Builders of conveyors, fans and farm machines need a two-bolt flange bearing unit that carries the end of a plain shaft where it passes through a machine wall. Their frames are welded or folded, so the two walls are seldom square to the shaft. Fitters work on site with spanners and hex keys, and want to slide the unit on, bolt it down, line it up and lock it to the shaft. The shaft has no shoulder or keyway and may turn either way.

The unit works in dust and splashed water for years. It arrives greased and is topped up in place with an ordinary grease gun (DIN 71412 coupler). It must replace units already in the field, so the frame and shaft connections are fixed. It sells as a commodity, and price decides most orders.

| Need | Target or limit |
|---|---|
| Volume | 200,000 a year |
| Factory cost | €5 at most |
| Shaft | plain, 25 mm h7 |
| Frame | flat face, two M14 bolts 99 mm apart |
| Bearing centre to frame face | 16 ±0.5 mm |
| Room, with grease fitting | 145 mm along the bolt line, 80 mm across, 45 mm deep |
| Mass | 0.6 kg at most |
| Standing radial load, any direction | 7 kN |
| Thrust, either way | 1.4 kN |
| Life (90% of units) | 10,000 h at 1.5 kN and 1,000 rpm |
| Top speed | 2,500 rpm |
| Shaft out of square to frame | up to 2.5° each way |
| Bearing temperature | -15 to 90 °C |
| Surroundings | dust and splashed water |

---

**What the loads ask of the bearing**

Life comes first. 10,000 h at 1,000 rpm is 600 million turns, so the dynamic rating must be 1.5 kN × 600^(1/3) = 12.7 kN. A greased bronze bush would be cheaper. At 25 mm diameter and 25 mm length it carries 2.4 MPa at 1.3 m/s, or 3.1 MPa·m/s, well over the 1.8 or so that such bushes stand. So it is a rolling bearing.

Nine 7.938 mm (5/16 in) balls on a 38.5 mm circle give 1.3 × 59.9 × 9^(2/3) × 7.938^1.8 = 14.0 kN dynamic, and 13.8 × 9 × 7.938² = 7.8 kN static. Deep grooves, with a radius of 0.52 of the ball's diameter, take thrust both ways in one row.

**A shaft that is never square**

A single-row ball bearing held rigidly accepts only a fraction of a degree. A double-row self-aligning bearing takes the 2.5°, but in this size its static rating is about 4 kN, short of 7 kN. I keep the single row and make the outside of its outer ring a 52 mm sphere, in a matching seat. The whole insert then tilts 3° each way, and the balls never see the angle. At 3° the inner ring's back corner still clears the frame by 0.9 mm.

**Getting a ball into a one-piece socket**

The seat's mouth is 49.4 mm, so it traps the 52 mm sphere. A bolted cover would let the insert in, but its screws push a round boss to about 76 mm. With the grease nipple that uses the whole 80 mm of width, and it adds a machined piece and four screws to a €5 unit.

Instead, two slots in the front of the boss, on the bolt line, take the insert edge first. They measure 54 mm across at the face and 53.3 mm at the seat's middle, so the ring has 0.6 mm a side. The insert goes in 1.4 mm off centre, because its long end would otherwise catch the mouth. At the seat's middle it is swung 90° and is captive.

The swing limits the inner ring. Its front end is 19.8 mm from the centre, and a sharp corner there would lie 26.0 mm out and rub the seat. The 0.7 mm chamfer brings it in to 25.6 mm.

The slots are 31 mm wide, rounded corners included. About 205° of front seat remains at its mouth, and 1.4 kN on it is only some 12 MPa.

**Holding the angle by grip**

A pin to stop the outer ring turning costs a drilling and a piece. I pair each ring with a seat 0.005 to 0.015 mm smaller. I estimate 5 to 15 N·m to swivel it, easy for a fitter pulling on the shaft and far above the seals' drag.

This grip settles the housing material. Die-cast aluminium would outgrow the steel ring by 52 × 11×10⁻⁶ × 70 = 0.04 mm between 20 and 90 °C, and the grip would be gone. Iron expands almost as steel does, and is cheap. I take ductile iron, ISO 1083 grade 500-7, because grey iron would be too weak outside the slots. The torque above allows for its stiffness, which adds about a third.

**An iron casting without cores**

At this volume green sand casting fits, and I shape the housing to need no cores. The mould parts 5 mm above the mounting face, at the floor of a hollow back. Slots and front panels draw forwards, the hollow draws backwards, and everything has at least 2° of draft. The 16 mm bolt holes are cast.

The ears have a 14.5 mm radius to carry a 28 mm washer; their rounded edges leave a flat about 25 mm wide under it. Pads are 13 mm high and the web beside them 10 mm. A solid flange 13 mm thick would weigh about 55 g more, bringing the unit to some 585 g, too near 0.6 kg for castings that scatter by 5%.

The back face, grease groove and seat are turned in one chucking, which holds the 16 mm centre height. The back has 2 mm of stock for this.

**Locking to a plain shaft**

An eccentric collar tightens in one direction and can work loose in the other, and this shaft reverses. Two M6 × 0.75 set screws, 120° apart in the inner ring's long end, don't care. They lie 3.8 mm in front of the boss, so a 3 mm key still clears it with the insert tilted 3°.

At 4 N·m each screw presses with 4 / (0.2 × 0.006) = 3.3 kN. The ring wall gives only about 3.2 mm of thread, sheared at some 70 MPa. That end therefore stays soft, since hard threads could crack.

**Dirt out, grease in**

A gap alone won't stop splashed water, and a bare rubber lip wears in grit. Each side gets both: a nitrile lip on a steel carrier, and outside it a pressed slinger that turns with the shaft, with 0.4 mm gaps to the ring and the seal. At 2,500 rpm the lip sees π × 0.0341 × 2,500 / 60 = 4.5 m/s, which nitrile stands.

The nipple has a DIN 71412 head, so an ordinary grease gun fits. Grease goes from the nipple into a 2.5 mm wide groove round the seat, then through two 1.5 mm holes in the outer ring, beside the raceway. At 3° of tilt, 0.7 mm of a hole's width still lies over the groove.

**Rings, cage and bought parts**

Both rings are 100Cr6, turned from tube, hardened and ground. The outer ring is hardened through; the inner ring is induction hardened short of its threads. Nine balls bunched together span 8 × 23.8 = 190°, about what the crescent beside a pushed-over inner ring accepts. A tenth would need 214°.

The cage is two waved halves of 0.76 mm DC01 strip, riveted between the balls. Cage halves, carriers and slingers are all pressed. Balls, rivets, set screws and nipple are bought. The nipple's 5.5 mm thread is shorter than the 6.2 mm from boss surface to insert, so it can't touch the ring.

**Order of assembly**

1. Gauge and pair outer rings and housings.
2. Push the inner ring aside, feed in the balls, centre the ring and space them.
3. Close the cage halves over the balls and rivet them.
4. Grease, snap in the seals and press on the slingers.
5. Start the set screws.
6. Pass the insert down the slots, swing it home and screw in the nipple.

**Check against the brief**

| Target | Verdict |
|---|---|
| 200,000 a year | served by the choice of casting, turning, pressing and moulding; not shown until cycle times are worked out, pairing included |
| €5 | not costed, and ductile iron costs more, so quotes for all pieces and the assembly must come first; served by the coreless casting, the slots without a cover and the seat without a pin |
| Shaft 25 mm h7 | met, bore 25 to 25.018 mm |
| Two M14 bolts at 99 mm | met, 16 mm holes |
| Centre at 16 ±0.5 mm | met, 16 mm |
| 145 × 80 × 45 mm | met, 127.2 × about 70 × 36.6 mm with nipple and full tilt |
| 0.6 kg | met, about 0.53 kg |
| 7 kN standing | insert met, 7.8 kN; housing to be tested, with an estimated factor of 500 / 120 = 4.2 against breaking under a load across the bolt line; along it, not yet worked out |
| 1.4 kN thrust | rings meet it, as a quarter of their static rating is 1.95 kN, and so does the seat, at 12 MPa; grip on the shaft to be tested |
| 10,000 h | met by calculation: (14/1.5)³ million turns is 13,550 h |
| 2,500 rpm | to be tested for seal heat |
| 2.5° | met, 3° |
| -15 to 90 °C | to be tested; materials suit it |
| Dust and splashes | to be tested |

The weak spots are known:

- **Slots:** the iron outside them is about 4.7 mm thick at the front. I estimate 120 MPa there at 7.8 kN across the bolt line. Grey iron of 200 MPa would leave a factor of 1.7, and brittle iron wants about 4 even under a standing load. The ductile iron gives 500 / 120 = 4.2. That rests on an estimated stress, so before release samples must be swivelled, then loaded until they break. A load along the bolt line presses the ring into a slot, where only the rear of the seat backs it. The stress for that has still to be worked out, and some of the samples must be loaded that way.
- **Flange:** a step under one ear can still crack it, and a cracked ear can drop the shaft, so the frame must be flat, as the brief has it. How big a step the flange stands is still open: it must be calculated, and buyers asked whether their frames keep within it. Ductile iron at least bends before it breaks, which grey iron hardly does.
- **Set screws:** they press the shaft with about 10 kN in all, counting the far side of the bore. At a friction of 0.15 that holds 1.5 kN, hardly more than the thrust, so the cup points' bite has to supply the margin. If push-off tests show too little, the unit needs larger screws or a clamping collar. They also mark the shaft and need retightening after the first day.
- **Paired seats:** a worn insert can be swung out, but a loose spare wouldn't be matched, so the unit is replaced whole.

design.py (build123d, millimetres) builds the pieces and their assembly, and ends with product, the parts list, where each made piece names the folder of its shop programs. Its other words: bodies: what moves as one, the first standing still; joins: how the copies of a body hold; joints: a tree, each at 0 in the pose drawn; holds_by: the pair that keeps a setting, or hand, or load; couples: gears, screws, belts and cables; order: each copy with the way it comes from, and how far; show: about six seconds of the product at work; stands: false if it is held, hung or bolted down; mounted: what a wall, door or bench holds; comes_out: pulls right out; planet: wheels on a carrier; part_of: the larger machine; carries: the load of its use; yearly: how many are made in a year; spec: the ratings, loads, sizes and flows of such a product; turn: leaves its place by turning; aside: pushed off its place meanwhile; fills: oil, gas, sand, potting or vacuum in a vessel, not drawn.

FILE: design.py
import math

from build123d import *


# Housing, ductile iron ISO 1083 grade 500-7: z runs along the shaft from the mounting face, x through the bolts
BOLT_PITCH, BOLT_D = 99, 16  # UCFL 205 flange, cast holes for M14 bolts
CENTRE_Z = 16  # mounting face to the middle of the raceways
BOSS_D, BOSS_H = 65, 26.5
WAIST_R, EAR_R = 32, 14.5
LENGTH = 127.2  # the lathe skims both ears' tips to take off the gate
WEB_H, PAD_H = 10, 13  # the pads are flat up to the boss, for ISO 7089 M14 washers
PANEL_ANGLE, PANEL_DEPTH, PANEL_DRAFT = 82, 1, 30
SLOT_D, SLOT_W, SLOT_CORNER, SLOT_ROUND = 54, 31, 4, 0.6  # loading slots
SLOT_FLOOR, FLOOR_ROUND = 14, 2  # they run out into the seat, past its middle
RIM, BOLT_BOSS_R, HOLLOW_CORNER = 4, 14, 3  # the hollow back
HOLLOW_DEPTH = 5  # the mould parts at its floor
FUNNEL_D = 53  # the bore's mouth in that floor; turned instead of cast
DRAFT, ROUND = 2, 1.5
CAST_BORE, BACK_STOCK = 46, 2  # before machining
SEAT_GRIP = 0.015  # M7 seat, paired with its insert 0.005 to 0.015 tight: 5 to 15 N m to swivel, and no stop pin needed
MOUTH_D = 49.4
GREASE_Z, GROOVE_W, GROOVE_D = -4.65, 2.5, 54  # grease groove, behind the seat's middle and clear of the slots
PORT_D, PORT_PITCH = 6, 1  # M6 nipple port
PORT_ANGLE, PORT_Z = 119, 13

# Rings and balls: z runs from the middle of the raceways
BORE, BORE_TOLERANCE = 25, 0.018  # ISO 9628 bore, for a 25 h7 shaft
SPHERE_D, SPHERE_TOLERANCE, OUTER_W = 52, -0.013, 17  # ISO 9628 outside of a UC205 insert
LAND_D, INNER_BACK, INNER_FRONT, INNER_CHAMFER = 33.7, -14.3, 19.8, 0.7
TRACK_D, TRACK_Z = 34.1, 7  # raised middle: the lips ride on it, and its steps stop the slingers
RECESS_D, OUTER_CHAMFER = 45.4, 0.3
SHOULDER_D, RECESS_Z = 43.6, 6.2  # shoulders that the seals sit against
SNAP_D, SNAP_W, SNAP_ROUND = 46.2, 1.3, 0.3  # grooves that the seals snap into
BALLS, BALL_D, PITCH_D = 9, 7.938, 38.5  # 5/16 in balls, for 14 kN dynamic and 7.85 kN static
RACE_R, RADIAL_PLAY = 0.52 * BALL_D, 0.02
FEED_D, FEED_ANGLES = 1.5, (PORT_ANGLE, PORT_ANGLE + 180)  # grease holes

# Riveted ribbon cage
CAGE_BORE, CAGE_W, CAGE_T, CAGE_BEND = 34.9, 4, 0.76, 0.8
POCKET_R = BALL_D / 2 + 0.15
RIVET_D, RIVET_HOLE = 1, 1.1
RIVET_HEAD_D, RIVET_HEAD_H = 1.75, 0.6

# Seals and slingers
SHEET, BEND = 0.46, 0.5  # strip, and bend radius at its middle
CARRIER_BORE, CARRIER_D = 38.4, 44.4
KNEE_D, DISH = 40.8, 0.6  # the carrier is dished toward the balls
BEAD_D, BEAD_ROUND = 46.5, 0.5  # the rubber rim, as moulded: its groove squeezes it
LIP_HEEL, LIP_Z, LIP_TIP = 5.3, 6.25, 0.25  # back and front of the lip, and the flat at its tip
NECK_D, NECK_Z, NECK_ROUND = 36.8, 5.7, 0.2  # the groove that it bends at
LIP_STRETCH = 0.4  # the track opens it so much, and it presses back with about 4 N
SLINGER_D, SLINGER_FLAT_D, SLINGER_Z = 44.6, 38.6, 9.5
SLINGER_SLOPE, SLINGER_CROWN = 20, 2
GRIP = 0.1  # press fit of the slinger's collar: it stretches to size, so that its grip doesn't scatter

# Set screws and grease nipple
SCREW_D, SCREW_PITCH, SCREW_L = 6, 0.75, 5  # M6 x 0.75
SCREW_KEY, SOCKET_DEPTH = 3, 2.2
CUP_D, CUP_DEPTH, POINT_H = 2.6, 0.7, 1.2
TEETH, TOOTH = 16, 0.3
SCREW_Z, SCREW_ANGLE, SCREW_SPREAD = INNER_FRONT - 5.5, -21, 120
SCREW_CLEAR, SCREW_TRAVEL = BORE / 2 + 0.05, 1.5  # radius of a backed-off point, and its way in
SCREW_RUN_IN = (SCREW_TRAVEL, 0)
NIPPLE_AT, NIPPLE_TURN, NIPPLE_H = 34, 30, 7.5
NIPPLE_AF, NIPPLE_HEX = 7, 2
NIPPLE_HEAD, NIPPLE_NECK = 6.5, 5.2  # DIN 71412 head, for a grease gun
NIPPLE_THREAD = 5.5  # DIN 71412; shorter than the wall, so that it clears the outer ring even when screwed home
NIPPLE_WAY, NIPPLE_INLET, NIPPLE_BALL = 2.5, 1.8, 2

LEAN = math.tan(math.radians(DRAFT))
SEAT_D = SPHERE_D - SEAT_GRIP
INNER_RACE = (PITCH_D - BALL_D - RADIAL_PLAY / 2) / 2 + RACE_R  # centres of the raceways' arcs
OUTER_RACE = (PITCH_D + BALL_D + RADIAL_PLAY / 2) / 2 - RACE_R


def radial(angle, z, radius=0, lean=0):
    """A plane whose normal points away from the shaft's axis."""
    return Plane(Pos(0, 0, z) * Rot(0, 0, angle) * Rot(0, 90 - lean, 0)).offset(radius)


PORT = radial(PORT_ANGLE, PORT_Z)
FEED_WAYS = [radial(angle, GREASE_Z) for angle in FEED_ANGLES]
BOLT_PLACES = PolarLocations(BOLT_PITCH / 2, 2).locations
SCREW_WAYS = [radial(angle, SCREW_Z) for angle in (SCREW_ANGLE, SCREW_ANGLE - SCREW_SPREAD)]
BALL_PLACES = PolarLocations(PITCH_D / 2, BALLS).locations
RIVET_PLACES = PolarLocations(PITCH_D / 2, BALLS, 180 / BALLS).locations
STEP = (TRACK_D - LAND_D) / 2  # bevelled, to lead the lips on
TRACK = [(LAND_D / 2, -TRACK_Z), (TRACK_D / 2, STEP - TRACK_Z), (TRACK_D / 2, TRACK_Z - STEP), (LAND_D / 2, TRACK_Z)]
KNEE = Vector(KNEE_D / 2, RECESS_Z + SHEET / 2)
CARRIER_LINE = [(CARRIER_BORE / 2, KNEE.Y - DISH), (KNEE.X - DISH, KNEE.Y - DISH), (KNEE.X, KNEE.Y), (CARRIER_D / 2, KNEE.Y)]
LIP_R = (TRACK_D - LIP_STRETCH) / 2
COLLAR_R, FACE_Z = (LAND_D - GRIP + SHEET) / 2, SLINGER_Z - SHEET / 2
SLINGER_DROP = (RECESS_D - SLINGER_FLAT_D) / 2 * math.tan(math.radians(SLINGER_SLOPE))
SLINGER_LINE = [(COLLAR_R, TRACK_Z), (COLLAR_R, FACE_Z), (SLINGER_FLAT_D / 2, FACE_Z), (RECESS_D / 2, FACE_Z - SLINGER_DROP)]
MOULD_PARTING = Plane.XY.offset(HOLLOW_DEPTH)
STANDING = (Align.CENTER, Align.CENTER, Align.MIN)
HANGING = (Align.CENTER, Align.CENTER, Align.MAX)


def diamond(inset=0):
    """The flange's outline: a rhombus, rounded about the shaft and about the bolts."""
    flank, waist = math.asin(2 * (WAIST_R - EAR_R) / BOLT_PITCH), WAIST_R - inset
    x, y = waist / math.sin(flank), waist / math.cos(flank)
    with BuildSketch() as outline:
        Polygon((x, 0), (0, y), (-x, 0), (0, -y))
        fillet(outline.vertices().group_by(Axis.X)[1], waist)
        fillet(outline.vertices().group_by(Axis.Y)[1], EAR_R - inset)
    return outline.sketch


def edges_where(part, test):
    """The edges whose middle passes test(radius, distance from the bolt line, height)."""
    return [e for e in part.edges() if test(math.hypot((m := e @ 0.5).X, m.Y), abs(m.Y), round(m.Z, 2))]


def casting():
    """The housing as cast, drafted both ways from the parting, with stock on its back and in its bore."""
    with BuildPart() as boss:
        Cylinder(BOSS_D, 2 * (BOSS_H - PANEL_DEPTH))
        with BuildSketch(Plane.XY.offset(BOSS_H - PANEL_DEPTH)):  # the lands between the two sunken panels
            edge = Vector(0, 1).rotate(Axis.Z, -PANEL_ANGLE / 2)
            near, far = edge * BORE / 2, edge * BOSS_D
            with PolarLocations(0, 2):
                Polygon((near.X, -near.Y), (far.X, -far.Y), far, near, align=None)
        extrude(amount=PANEL_DEPTH, taper=PANEL_DRAFT)
        with Locations(MOULD_PARTING):
            Cone(BOSS_D / 2, BOSS_D / 2 - BOSS_H * LEAN, BOSS_H, align=STANDING, mode=Mode.INTERSECT)
        fillet(edges_where(boss, lambda r, y, z: r > WAIST_R - 1 and z > CENTRE_Z), ROUND)
    with BuildPart() as pads:
        with BuildSketch(MOULD_PARTING):
            SlotCenterToCenter(BOLT_PITCH, 2 * EAR_R)
        extrude(amount=PAD_H - HOLLOW_DEPTH, taper=DRAFT)
        fillet(pads.edges().group_by(Axis.Z)[-1], ROUND)
    with BuildPart() as slots:
        with BuildSketch(Plane.XY.offset(SLOT_FLOOR)) as floor:
            Circle(SLOT_D / 2)
            Rectangle(BOSS_D, SLOT_W, mode=Mode.INTERSECT)
            fillet(floor.vertices().filter_by(lambda v: abs(v.Y) > 1), SLOT_CORNER)
        extrude(amount=BOSS_H - SLOT_FLOOR)
        draft(slots.faces().filter_by(Plane.XY, reverse=True), Plane.XY.offset(BOSS_H), -DRAFT)
        fillet(slots.edges().group_by(Axis.Z)[0], FLOOR_ROUND)
    with BuildPart() as hollow:  # in the back, inside a rim and two bolt bosses
        with BuildSketch(MOULD_PARTING) as plan:
            add(diamond(RIM))
            with Locations(BOLT_PLACES):
                Circle(BOLT_BOSS_R, mode=Mode.SUBTRACT)
            fillet(plan.vertices().filter_by(lambda v: abs(v.X) > WAIST_R), HOLLOW_CORNER)
        extrude(amount=-WEB_H)
        draft(hollow.faces().filter_by(Plane.XY, reverse=True), MOULD_PARTING, DRAFT)
        fillet(hollow.edges().group_by(Axis.Z)[-1], ROUND)
    with BuildPart() as body:
        extrude(MOULD_PARTING * diamond(), WEB_H - HOLLOW_DEPTH, taper=DRAFT)
        fillet(body.edges().group_by(Axis.Z)[-1], ROUND)
        add([pads.part, boss.part])
        boss_foot = edges_where(body, lambda r, y, z: abs(r - BOSS_D / 2 + (z - HOLLOW_DEPTH) * LEAN) < 0.01 and HOLLOW_DEPTH < z <= PAD_H)
        pad_feet = edges_where(body, lambda r, y, z: WEB_H - 1 < z <= WEB_H and abs(y - EAR_R) < 0.6)
        fillet(boss_foot + pad_feet, ROUND)
        mirror(about=MOULD_PARTING)
        extrude(-MOULD_PARTING * diamond(), WEB_H, taper=DRAFT)
        with Locations(MOULD_PARTING, -MOULD_PARTING):
            Cone(CAST_BORE / 2, CAST_BORE / 2 + BOSS_H * LEAN, BOSS_H, align=STANDING, mode=Mode.SUBTRACT)
            with Locations(BOLT_PLACES):
                Cone(BOLT_D / 2, BOLT_D / 2 + BOSS_H * LEAN, BOSS_H, align=STANDING, mode=Mode.SUBTRACT)
        split(bisect_by=Plane.XY.offset(-BACK_STOCK))
        add([slots.part, hollow.part], mode=Mode.SUBTRACT)
        fillet(edges_where(body, lambda r, y, z: z == BOSS_H and r < SLOT_D / 2 + 0.1 and y < SLOT_W / 2 + 0.1), SLOT_ROUND)
    return body.part


def make_housing():
    with BuildPart() as housing:
        add(casting())
        Cylinder(LENGTH / 2, 2 * BOSS_H, align=STANDING, mode=Mode.INTERSECT)
        with Locations(-MOULD_PARTING):
            CounterSinkHole(MOUTH_D / 2, FUNNEL_D / 2, counter_sink_angle=90)
        with Locations((0, 0, CENTRE_Z)):
            Sphere(SEAT_D / 2, mode=Mode.SUBTRACT)
        with Locations((0, 0, CENTRE_Z + GREASE_Z)):
            Cylinder(GROOVE_D / 2, GROOVE_W, mode=Mode.SUBTRACT)
        with Locations(PORT):
            Cylinder(PORT_D / 2, BOSS_D, align=STANDING, mode=Mode.SUBTRACT)
    return housing.part


def make_outer_ring():
    with BuildPart() as ring:
        with BuildSketch(Plane.XZ) as section:
            with Locations((SPHERE_D / 2, 0)):
                Rectangle(SPHERE_D - SHOULDER_D, 2 * RECESS_Z)
                Rectangle(SPHERE_D - RECESS_D, OUTER_W)
            Circle(SPHERE_D / 2, mode=Mode.INTERSECT)
            chamfer(section.vertices().filter_by(lambda v: abs(v.Y) > RECESS_Z + 1 and v.X < RECESS_D / 2 + 1), OUTER_CHAMFER)
            with GridLocations(0, 2 * RECESS_Z + SNAP_W, 1, 2):
                RectangleRounded(SNAP_D, SNAP_W, SNAP_ROUND, mode=Mode.SUBTRACT)
            with Locations((OUTER_RACE, 0)):
                Circle(RACE_R, mode=Mode.SUBTRACT)
        revolve()
        with Locations(FEED_WAYS):
            Cylinder(FEED_D / 2, SPHERE_D, align=STANDING, mode=Mode.SUBTRACT)
    return ring.part


def make_inner_ring():
    with BuildPart() as ring:
        with BuildSketch(Plane.XZ) as section:
            with Locations((BORE / 2, INNER_BACK)):
                Rectangle((LAND_D - BORE) / 2, INNER_FRONT - INNER_BACK, align=Align.MIN)
            chamfer(section.vertices(), INNER_CHAMFER)
            Polygon(*TRACK, align=None)
            with Locations((INNER_RACE, 0)):
                Circle(RACE_R, mode=Mode.SUBTRACT)
        revolve()
        with Locations(SCREW_WAYS):
            Cylinder(SCREW_D / 2, LAND_D, align=STANDING, mode=Mode.SUBTRACT)
    return ring.part


def domed_plate(height):
    """A thick disc whose top is the cage's waved surface, at a height through the strip."""
    with BuildPart() as plate:
        with Locations((0, 0, height)):
            Cylinder(PITCH_D, 2 * BALL_D, align=HANGING)
        with Locations(BALL_PLACES):
            Sphere(POCKET_R + height)
        fillet(edges_where(plate, lambda r, y, z: z == height and r < PITCH_D - 1), CAGE_BEND + CAGE_T - height)
    return plate.part


def make_cage_half():
    with BuildPart() as cage:
        with BuildSketch():
            Circle(CAGE_BORE / 2 + CAGE_W)
            Circle(CAGE_BORE / 2, mode=Mode.SUBTRACT)
        extrude(amount=BALL_D)
        add(domed_plate(CAGE_T), mode=Mode.INTERSECT)
        add(domed_plate(0), mode=Mode.SUBTRACT)
        with Locations(RIVET_PLACES):
            Hole(RIVET_HOLE / 2)
    return cage.part


def pressing(line, bends):
    """A round pressing of thin strip, from the middle line of its section."""
    with BuildPart() as part:
        with BuildSketch(Plane.XZ):
            with BuildLine():
                FilletPolyline(*line, radius=bends)
            trace(line_width=SHEET)
        revolve()
    return part.part


def make_seal_carrier():
    return pressing(CARRIER_LINE, 1.5 * BEND)


def make_slinger():
    with BuildPart() as slinger:
        add(pressing(SLINGER_LINE, (BEND, SLINGER_CROWN)))
        Cylinder(SLINGER_D / 2, OUTER_W, align=STANDING, mode=Mode.INTERSECT)  # trimmed rim
    return slinger.part


def make_seal_lip():
    bore, neck, face, edge = CARRIER_BORE / 2, NECK_D / 2, RECESS_Z + SNAP_W, LIP_Z - LIP_TIP
    with BuildPart() as lip:
        with BuildSketch(Plane.XZ) as section:  # a bead round the carrier's rim, a facing, a thin neck, and the lip, which swings outward
            Polygon(*CARRIER_LINE, (CARRIER_D / 2, RECESS_Z), (BEAD_D / 2, RECESS_Z), (BEAD_D / 2, face), (KNEE.X - DISH, face),
                    (neck, NECK_Z), (neck + NECK_Z - LIP_Z, LIP_Z), (LIP_R, LIP_Z), (LIP_R, edge), (LIP_R + edge - LIP_HEEL, LIP_HEEL),
                    (bore, LIP_HEEL), align=None)
            fillet(section.vertices().group_by(Axis.X)[-1], BEAD_ROUND)
            fillet(section.vertices().sort_by_distance((neck, NECK_Z))[0], NECK_ROUND)
        revolve()
        add(make_seal_carrier(), mode=Mode.SUBTRACT)
    return lip.part


def make_ball():
    with BuildPart() as ball:
        Sphere(BALL_D / 2)
    return ball.part


def make_rivet():
    with BuildPart() as rivet:
        with BuildSketch(Plane.XZ):
            with BuildLine():
                head = TangentArc((0, RIVET_HEAD_H), (RIVET_HEAD_D / 2, 0), tangent=(1, 0))
                Polyline(head @ 1, (RIVET_D / 2, 0), (RIVET_D / 2, -CAGE_T), (0, -CAGE_T), head @ 0)
            make_face()
        revolve()
        mirror(about=Plane.XY.offset(-CAGE_T))
    return rivet.part


def make_set_screw():
    """Knurled cup point on z = 0."""
    root = (SCREW_D - SCREW_PITCH) / 2
    with BuildPart() as screw:
        with BuildSketch(Plane.XZ):
            Polygon((0, CUP_DEPTH), (CUP_D / 2, 0), (CUP_D / 2 + TOOTH, 0), (SCREW_D / 2, POINT_H),
                    (SCREW_D / 2, SCREW_L - SCREW_PITCH / 2), (root, SCREW_L), (0, SCREW_L), align=None)
        revolve()
        with BuildSketch(Plane.XY.offset(SCREW_L)):
            RegularPolygon(SCREW_KEY / 2, 6, major_radius=False)
        extrude(amount=-SOCKET_DEPTH, mode=Mode.SUBTRACT)
        slope = math.degrees(math.atan2(POINT_H, (SCREW_D - CUP_D) / 2 - TOOTH))
        with PolarLocations(CUP_D / 2 + TOOTH, TEETH), Locations(Rot(0, -slope, 0) * Rot(45, 0, 0)):
            Box(CUP_D, TOOTH, TOOTH, mode=Mode.SUBTRACT)
    return screw.part


def make_grease_nipple():
    head, neck = NIPPLE_HEAD / 2, NIPPLE_NECK / 2
    with BuildPart() as nipple:
        with BuildSketch():
            RegularPolygon(NIPPLE_AF / 2, 6, major_radius=False, rotation=NIPPLE_TURN)
        extrude(amount=NIPPLE_HEX)
        Cone(NIPPLE_AF / 2 + NIPPLE_HEX, head, NIPPLE_HEX, align=STANDING, mode=Mode.INTERSECT)
        Cylinder(PORT_D / 2, NIPPLE_THREAD, align=HANGING)
        chamfer(nipple.edges().group_by(Axis.Z)[0], 0.6 * PORT_PITCH)
        with BuildSketch(Plane.XZ):
            with BuildLine():
                bead = ThreePointArc((neck, NIPPLE_H / 2), (head, 0.7 * NIPPLE_H), (head / 2, NIPPLE_H))
                Polyline(bead @ 1, (0, NIPPLE_H), (0, NIPPLE_HEX), (PORT_D / 2, NIPPLE_HEX), bead @ 0)
            make_face()
        revolve()
        with Locations((0, 0, NIPPLE_H - NIPPLE_BALL / 2)):
            Cylinder(NIPPLE_WAY / 2, NIPPLE_H + NIPPLE_THREAD, align=HANGING, mode=Mode.SUBTRACT)
            Hole(NIPPLE_INLET / 2)
            Sphere(NIPPLE_BALL / 2)  # the sprung ball that shuts the inlet
    return nipple.part


UNIT = Location((0, 0, BOSS_D / 2), (90, 0, 0))
INSERT = UNIT * Pos(0, 0, CENTRE_Z)
SIDES = [INSERT, INSERT * Rot(180, 0, 0)]

if __name__ == "__main__":
    cage_half, carrier, lip, slinger = make_cage_half(), make_seal_carrier(), make_seal_lip(), make_slinger()
    ball, rivet, screw = make_ball(), make_rivet(), make_set_screw()
    assembly = Compound(children=[
        UNIT * make_housing(),  # Housing-1
        UNIT * PORT.offset(NIPPLE_AT).location * make_grease_nipple(),  # Grease nipple-1
        INSERT * make_outer_ring(),  # Outer ring-1
        INSERT * make_inner_ring(),  # Inner ring-1
        *[INSERT * place * ball for place in BALL_PLACES],  # Ball
        *[side * cage_half for side in SIDES],  # Cage half
        *[INSERT * place * Pos(0, 0, CAGE_T) * rivet for place in RIVET_PLACES],  # Rivet
        *[side * carrier for side in SIDES],  # Seal carrier
        *[side * lip for side in SIDES],  # Seal lip
        *[side * slinger for side in SIDES],  # Slinger
        *[INSERT * way.offset(SCREW_CLEAR - run).location * screw for way, run in zip(SCREW_WAYS, SCREW_RUN_IN)],  # Set screw
    ])

CENTRE, FRONT, BACK = list(INSERT.position), [0, -1, 0], [0, 1, 0]
SCREW_AXES = [Plane(INSERT * way.location) for way in SCREW_WAYS]
PORT_AXIS = Plane(UNIT * PORT.location)
BALL_NAMES, RIVET_NAMES = ([f"{name}-{n + 1}" for n in range(BALLS)] for name in ("Ball", "Rivet"))
TILT = 3  # each way, on a shaft
SWING = 90  # without a shaft: to where the insert leaves by the slots
ALIGN = {"tilt": [-TILT, TILT], "lean": [-180, 180], "turn": [-180, 180]}  # the sphere has no stop; its grip holds the insert wherever it is set
TURN_PER_MM, BITE = 360 / SCREW_PITCH, 0.25
CAGE_RATIO = (1 - BALL_D / PITCH_D) / 2
BALL_RATIO = -CAGE_RATIO * (PITCH_D + BALL_D) / BALL_D
RING_GAP, RACE_DEPTH = (SHOULDER_D - TRACK_D) / 2, (PITCH_D + BALL_D - SHOULDER_D) / 2
STATIC_RATING = 7850

product = {
    "name": "Two-bolt flange bearing unit UCFL205",
    "yearly": 200000,
    "pieces": {
        "Housing": {"folder": "housing", "material": "ductile cast iron 500-7", "finish": "#34473f paint"},
        "Outer ring": {"folder": "outer_ring", "material": "bearing steel 100Cr6", "finish": "bright steel"},
        "Inner ring": {"folder": "inner_ring", "material": "bearing steel 100Cr6", "finish": "bright steel"},
        "Cage half": {"folder": "cage_half", "material": "steel DC01", "finish": "bright steel"},
        "Seal carrier": {"folder": "seal_carrier", "material": "steel DC01", "finish": "black phosphated steel"},
        "Seal lip": {"folder": "seal_lip", "material": "rubber NBR", "finish": "black rubber"},
        "Slinger": {"folder": "slinger", "material": "steel DC01", "finish": "blackened steel"},
        "Ball": {"bought": f"BALL {BALL_D}"},
        "Rivet": {"bought": f"RIVET {RIVET_D}x{2 * CAGE_T}", "finish": "bright steel"},  # named by its grip once set; bought as DIN 660 1 x 3
        "Set screw": {"bought": "socket set screw M6 x 0.75, 5 long, knurled cup point, 45H", "material": "alloy steel",
                      "finish": "blackened steel", "grams": 0.8,
                      "threads": [{"male": True, "d": SCREW_D, "pitch": SCREW_PITCH, "from": [0, 0, POINT_H], "to": [0, 0, SCREW_L]}]},
        "Grease nipple": {"bought": "grease nipple M6 taper, short, straight, with ball check", "material": "zinc steel",
                          "finish": "zinc steel", "grams": 2.5,  # its thread tapers, and so locks and seals in the port
                          "threads": [{"male": True, "d": PORT_D, "pitch": PORT_PITCH, "from": [0, 0, -NIPPLE_THREAD], "to": [0, 0, 0]}]},
    },
    "bodies": {
        "housing": ["Housing-1", "Grease nipple-1"],
        "outer": ["Outer ring-1", "Seal carrier-1", "Seal carrier-2", "Seal lip-1", "Seal lip-2"],
        "inner": ["Inner ring-1", "Slinger-1", "Slinger-2"],
        "cage": ["Cage half-1", "Cage half-2", *RIVET_NAMES],
        **{name.lower(): [name] for name in BALL_NAMES},
        "screw 1": ["Set screw-1"],
        "screw 2": ["Set screw-2"],
    },
    "joins": [
        *[[f"Seal lip-{n}", "Outer ring-1", "snap"] for n in (1, 2)],
        *[[f"Seal lip-{n}", f"Seal carrier-{n}", "overmould"] for n in (1, 2)],
        *[[f"Slinger-{n}", "Inner ring-1", "press"] for n in (1, 2)],
    ],
    "joints": [
        {"name": "align", "type": "ball", "on": "housing", "moves": "outer", "at": CENTRE, "axis": FRONT, "range": ALIGN, "holds_by": ["Outer ring-1", "Housing-1"]},
        {"name": "shaft", "type": "hinge", "on": "outer", "moves": "inner", "at": CENTRE, "axis": FRONT},
        # the cage rides on the balls, which roll free in its pockets and have no pivots
        {"name": "cage", "type": "hinge", "on": "outer", "moves": "cage", "at": CENTRE, "axis": FRONT},
        *[{"name": name.lower(), "type": "hinge", "on": "cage", "moves": name.lower(), "at": list((INSERT * place).position), "axis": FRONT}
          for name, place in zip(BALL_NAMES, BALL_PLACES)],
        # only the shaft, which isn't supplied, stops the screws on their way in
        *[{"name": f"lock {n}", "type": "screw", "on": "inner", "moves": f"screw {n}", "at": list(way.origin), "axis": list(-way.z_dir),
           "pitch": SCREW_PITCH, "range": [(-SCREW_L - run) * TURN_PER_MM, (SCREW_TRAVEL - run) * TURN_PER_MM], "comes_out": True}
          for n, way, run in zip((1, 2), SCREW_AXES, SCREW_RUN_IN)],
    ],
    "couples": [
        {"follows": "cage", "drive": "shaft", "ratio": CAGE_RATIO, "between": ["Ball-1", "Outer ring-1"], "friction": True, "planet": True},
        *[{"follows": name.lower(), "drive": "shaft", "ratio": BALL_RATIO, "between": [name, "Inner ring-1"], "friction": True, "planet": True}
          for name in BALL_NAMES],
    ],
    "order": [
        # each lip is moulded on its carrier, not put on
        *[{"group": f"seal {n}", "steps": [{"put": [f"Seal carrier-{n}"]}, {"put": [f"Seal lip-{n}"], "from": way, "travel": 10}]}
          for n, way in ((1, FRONT), (2, BACK))],
        {"group": "insert", "steps": [
            {"put": ["Outer ring-1"]},
            {"put": ["Inner ring-1"], "from": FRONT, "travel": 40},
            # the balls, bunched, take 190 of the 194 degrees of crescent beside the pushed-over inner ring; only then is it centred and are they spread
            *[{"put": [name], "turn": {"at": CENTRE, "axis": FRONT, "angle": (180 - 360 * n / BALLS) % 360 - 180},
               "path": [[-RACE_DEPTH - 0.3, 0, 0], [0, -40, 0]], "aside": {"Inner ring-1": [0.1 - RING_GAP, 0, 0]}}
              for n, name in sorted(enumerate(BALL_NAMES), key=lambda ball: abs(ball[0] - BALLS / 2))],
            {"put": ["Cage half-1"], "from": FRONT, "travel": 40},
            {"put": ["Cage half-2"], "from": BACK, "travel": 40},
            {"put": RIVET_NAMES, "from": FRONT, "travel": 40},  # then their second heads are upset, and the grease goes in
            {"put": ["@seal 1"], "from": FRONT, "travel": 30},
            {"put": ["@seal 2"], "from": BACK, "travel": 30},
            {"put": ["Slinger-1"], "from": FRONT, "travel": 30},
            {"put": ["Slinger-2"], "from": BACK, "travel": 30},
            *[{"put": [f"Set screw-{n}"], "from": list(way.z_dir), "travel": 20} for n, way in zip((1, 2), SCREW_AXES)],
        ]},
        {"put": ["Housing-1"]},
        # the insert goes edge first down the slots, a little off centre for its long end, and is swung home
        {"put": ["@insert"], "turn": {"at": CENTRE, "axis": [1, 0, 0], "angle": SWING}, "path": [[0, -1, 0], [0, -5, 1.4], [0, -50, 0]]},
        {"put": ["Grease nipple-1"], "from": list(PORT_AXIS.z_dir), "travel": 20},
    ],
    "show": [
        {"move": {"lock 1": -SCREW_TRAVEL * TURN_PER_MM}, "seconds": 0.8},
        {"move": {"align.tilt": TILT}, "seconds": 0.5},
        {"move": {"align.tilt": -TILT}, "seconds": 0.7},
        {"move": {"align.tilt": 0}, "seconds": 0.5},
        {"move": {"lock 1": (BITE - SCREW_TRAVEL) * TURN_PER_MM, "lock 2": BITE * TURN_PER_MM}, "seconds": 0.6},
        {"move": {"shaft": 1080}, "seconds": 3.5, "steady": True},
    ],
    "stands": False,
    "mounted": ["Housing-1"],
    "part_of": "conveyor",
    "carries": [{"on": ["Inner ring-1"], "newtons": STATIC_RATING}],
    "fills": [{"in": "Outer ring-1", "of": "lithium grease", "litres": 0.002}],
    "spec": {
        "size": [LENGTH, CENTRE_Z + INNER_FRONT, None],
        "grams": 530,
        "mates": [["Housing-1", "UCFL 205"]],
        "work": [{"drive": "shaft", "by": "motor", "out": "shaft", "travel": 360}],  # the conveyor turns it; the unit drives nothing
        "flows": [{"of": "grease", "bar": 5, "bore": 1.2, "in": list(PORT_AXIS.offset(NIPPLE_AT).origin),
                   "out": list((INSERT * FEED_WAYS[0].offset(TRACK_D / 2 + 0.3).location).position)}],
        "loads": [{"on": "Inner ring-1", "newtons": STATIC_RATING, "way": [0, 0, -1], "at": CENTRE},
                  {"on": "Inner ring-1", "newtons": STATIC_RATING / 5, "way": FRONT, "at": CENTRE}],
    },
}
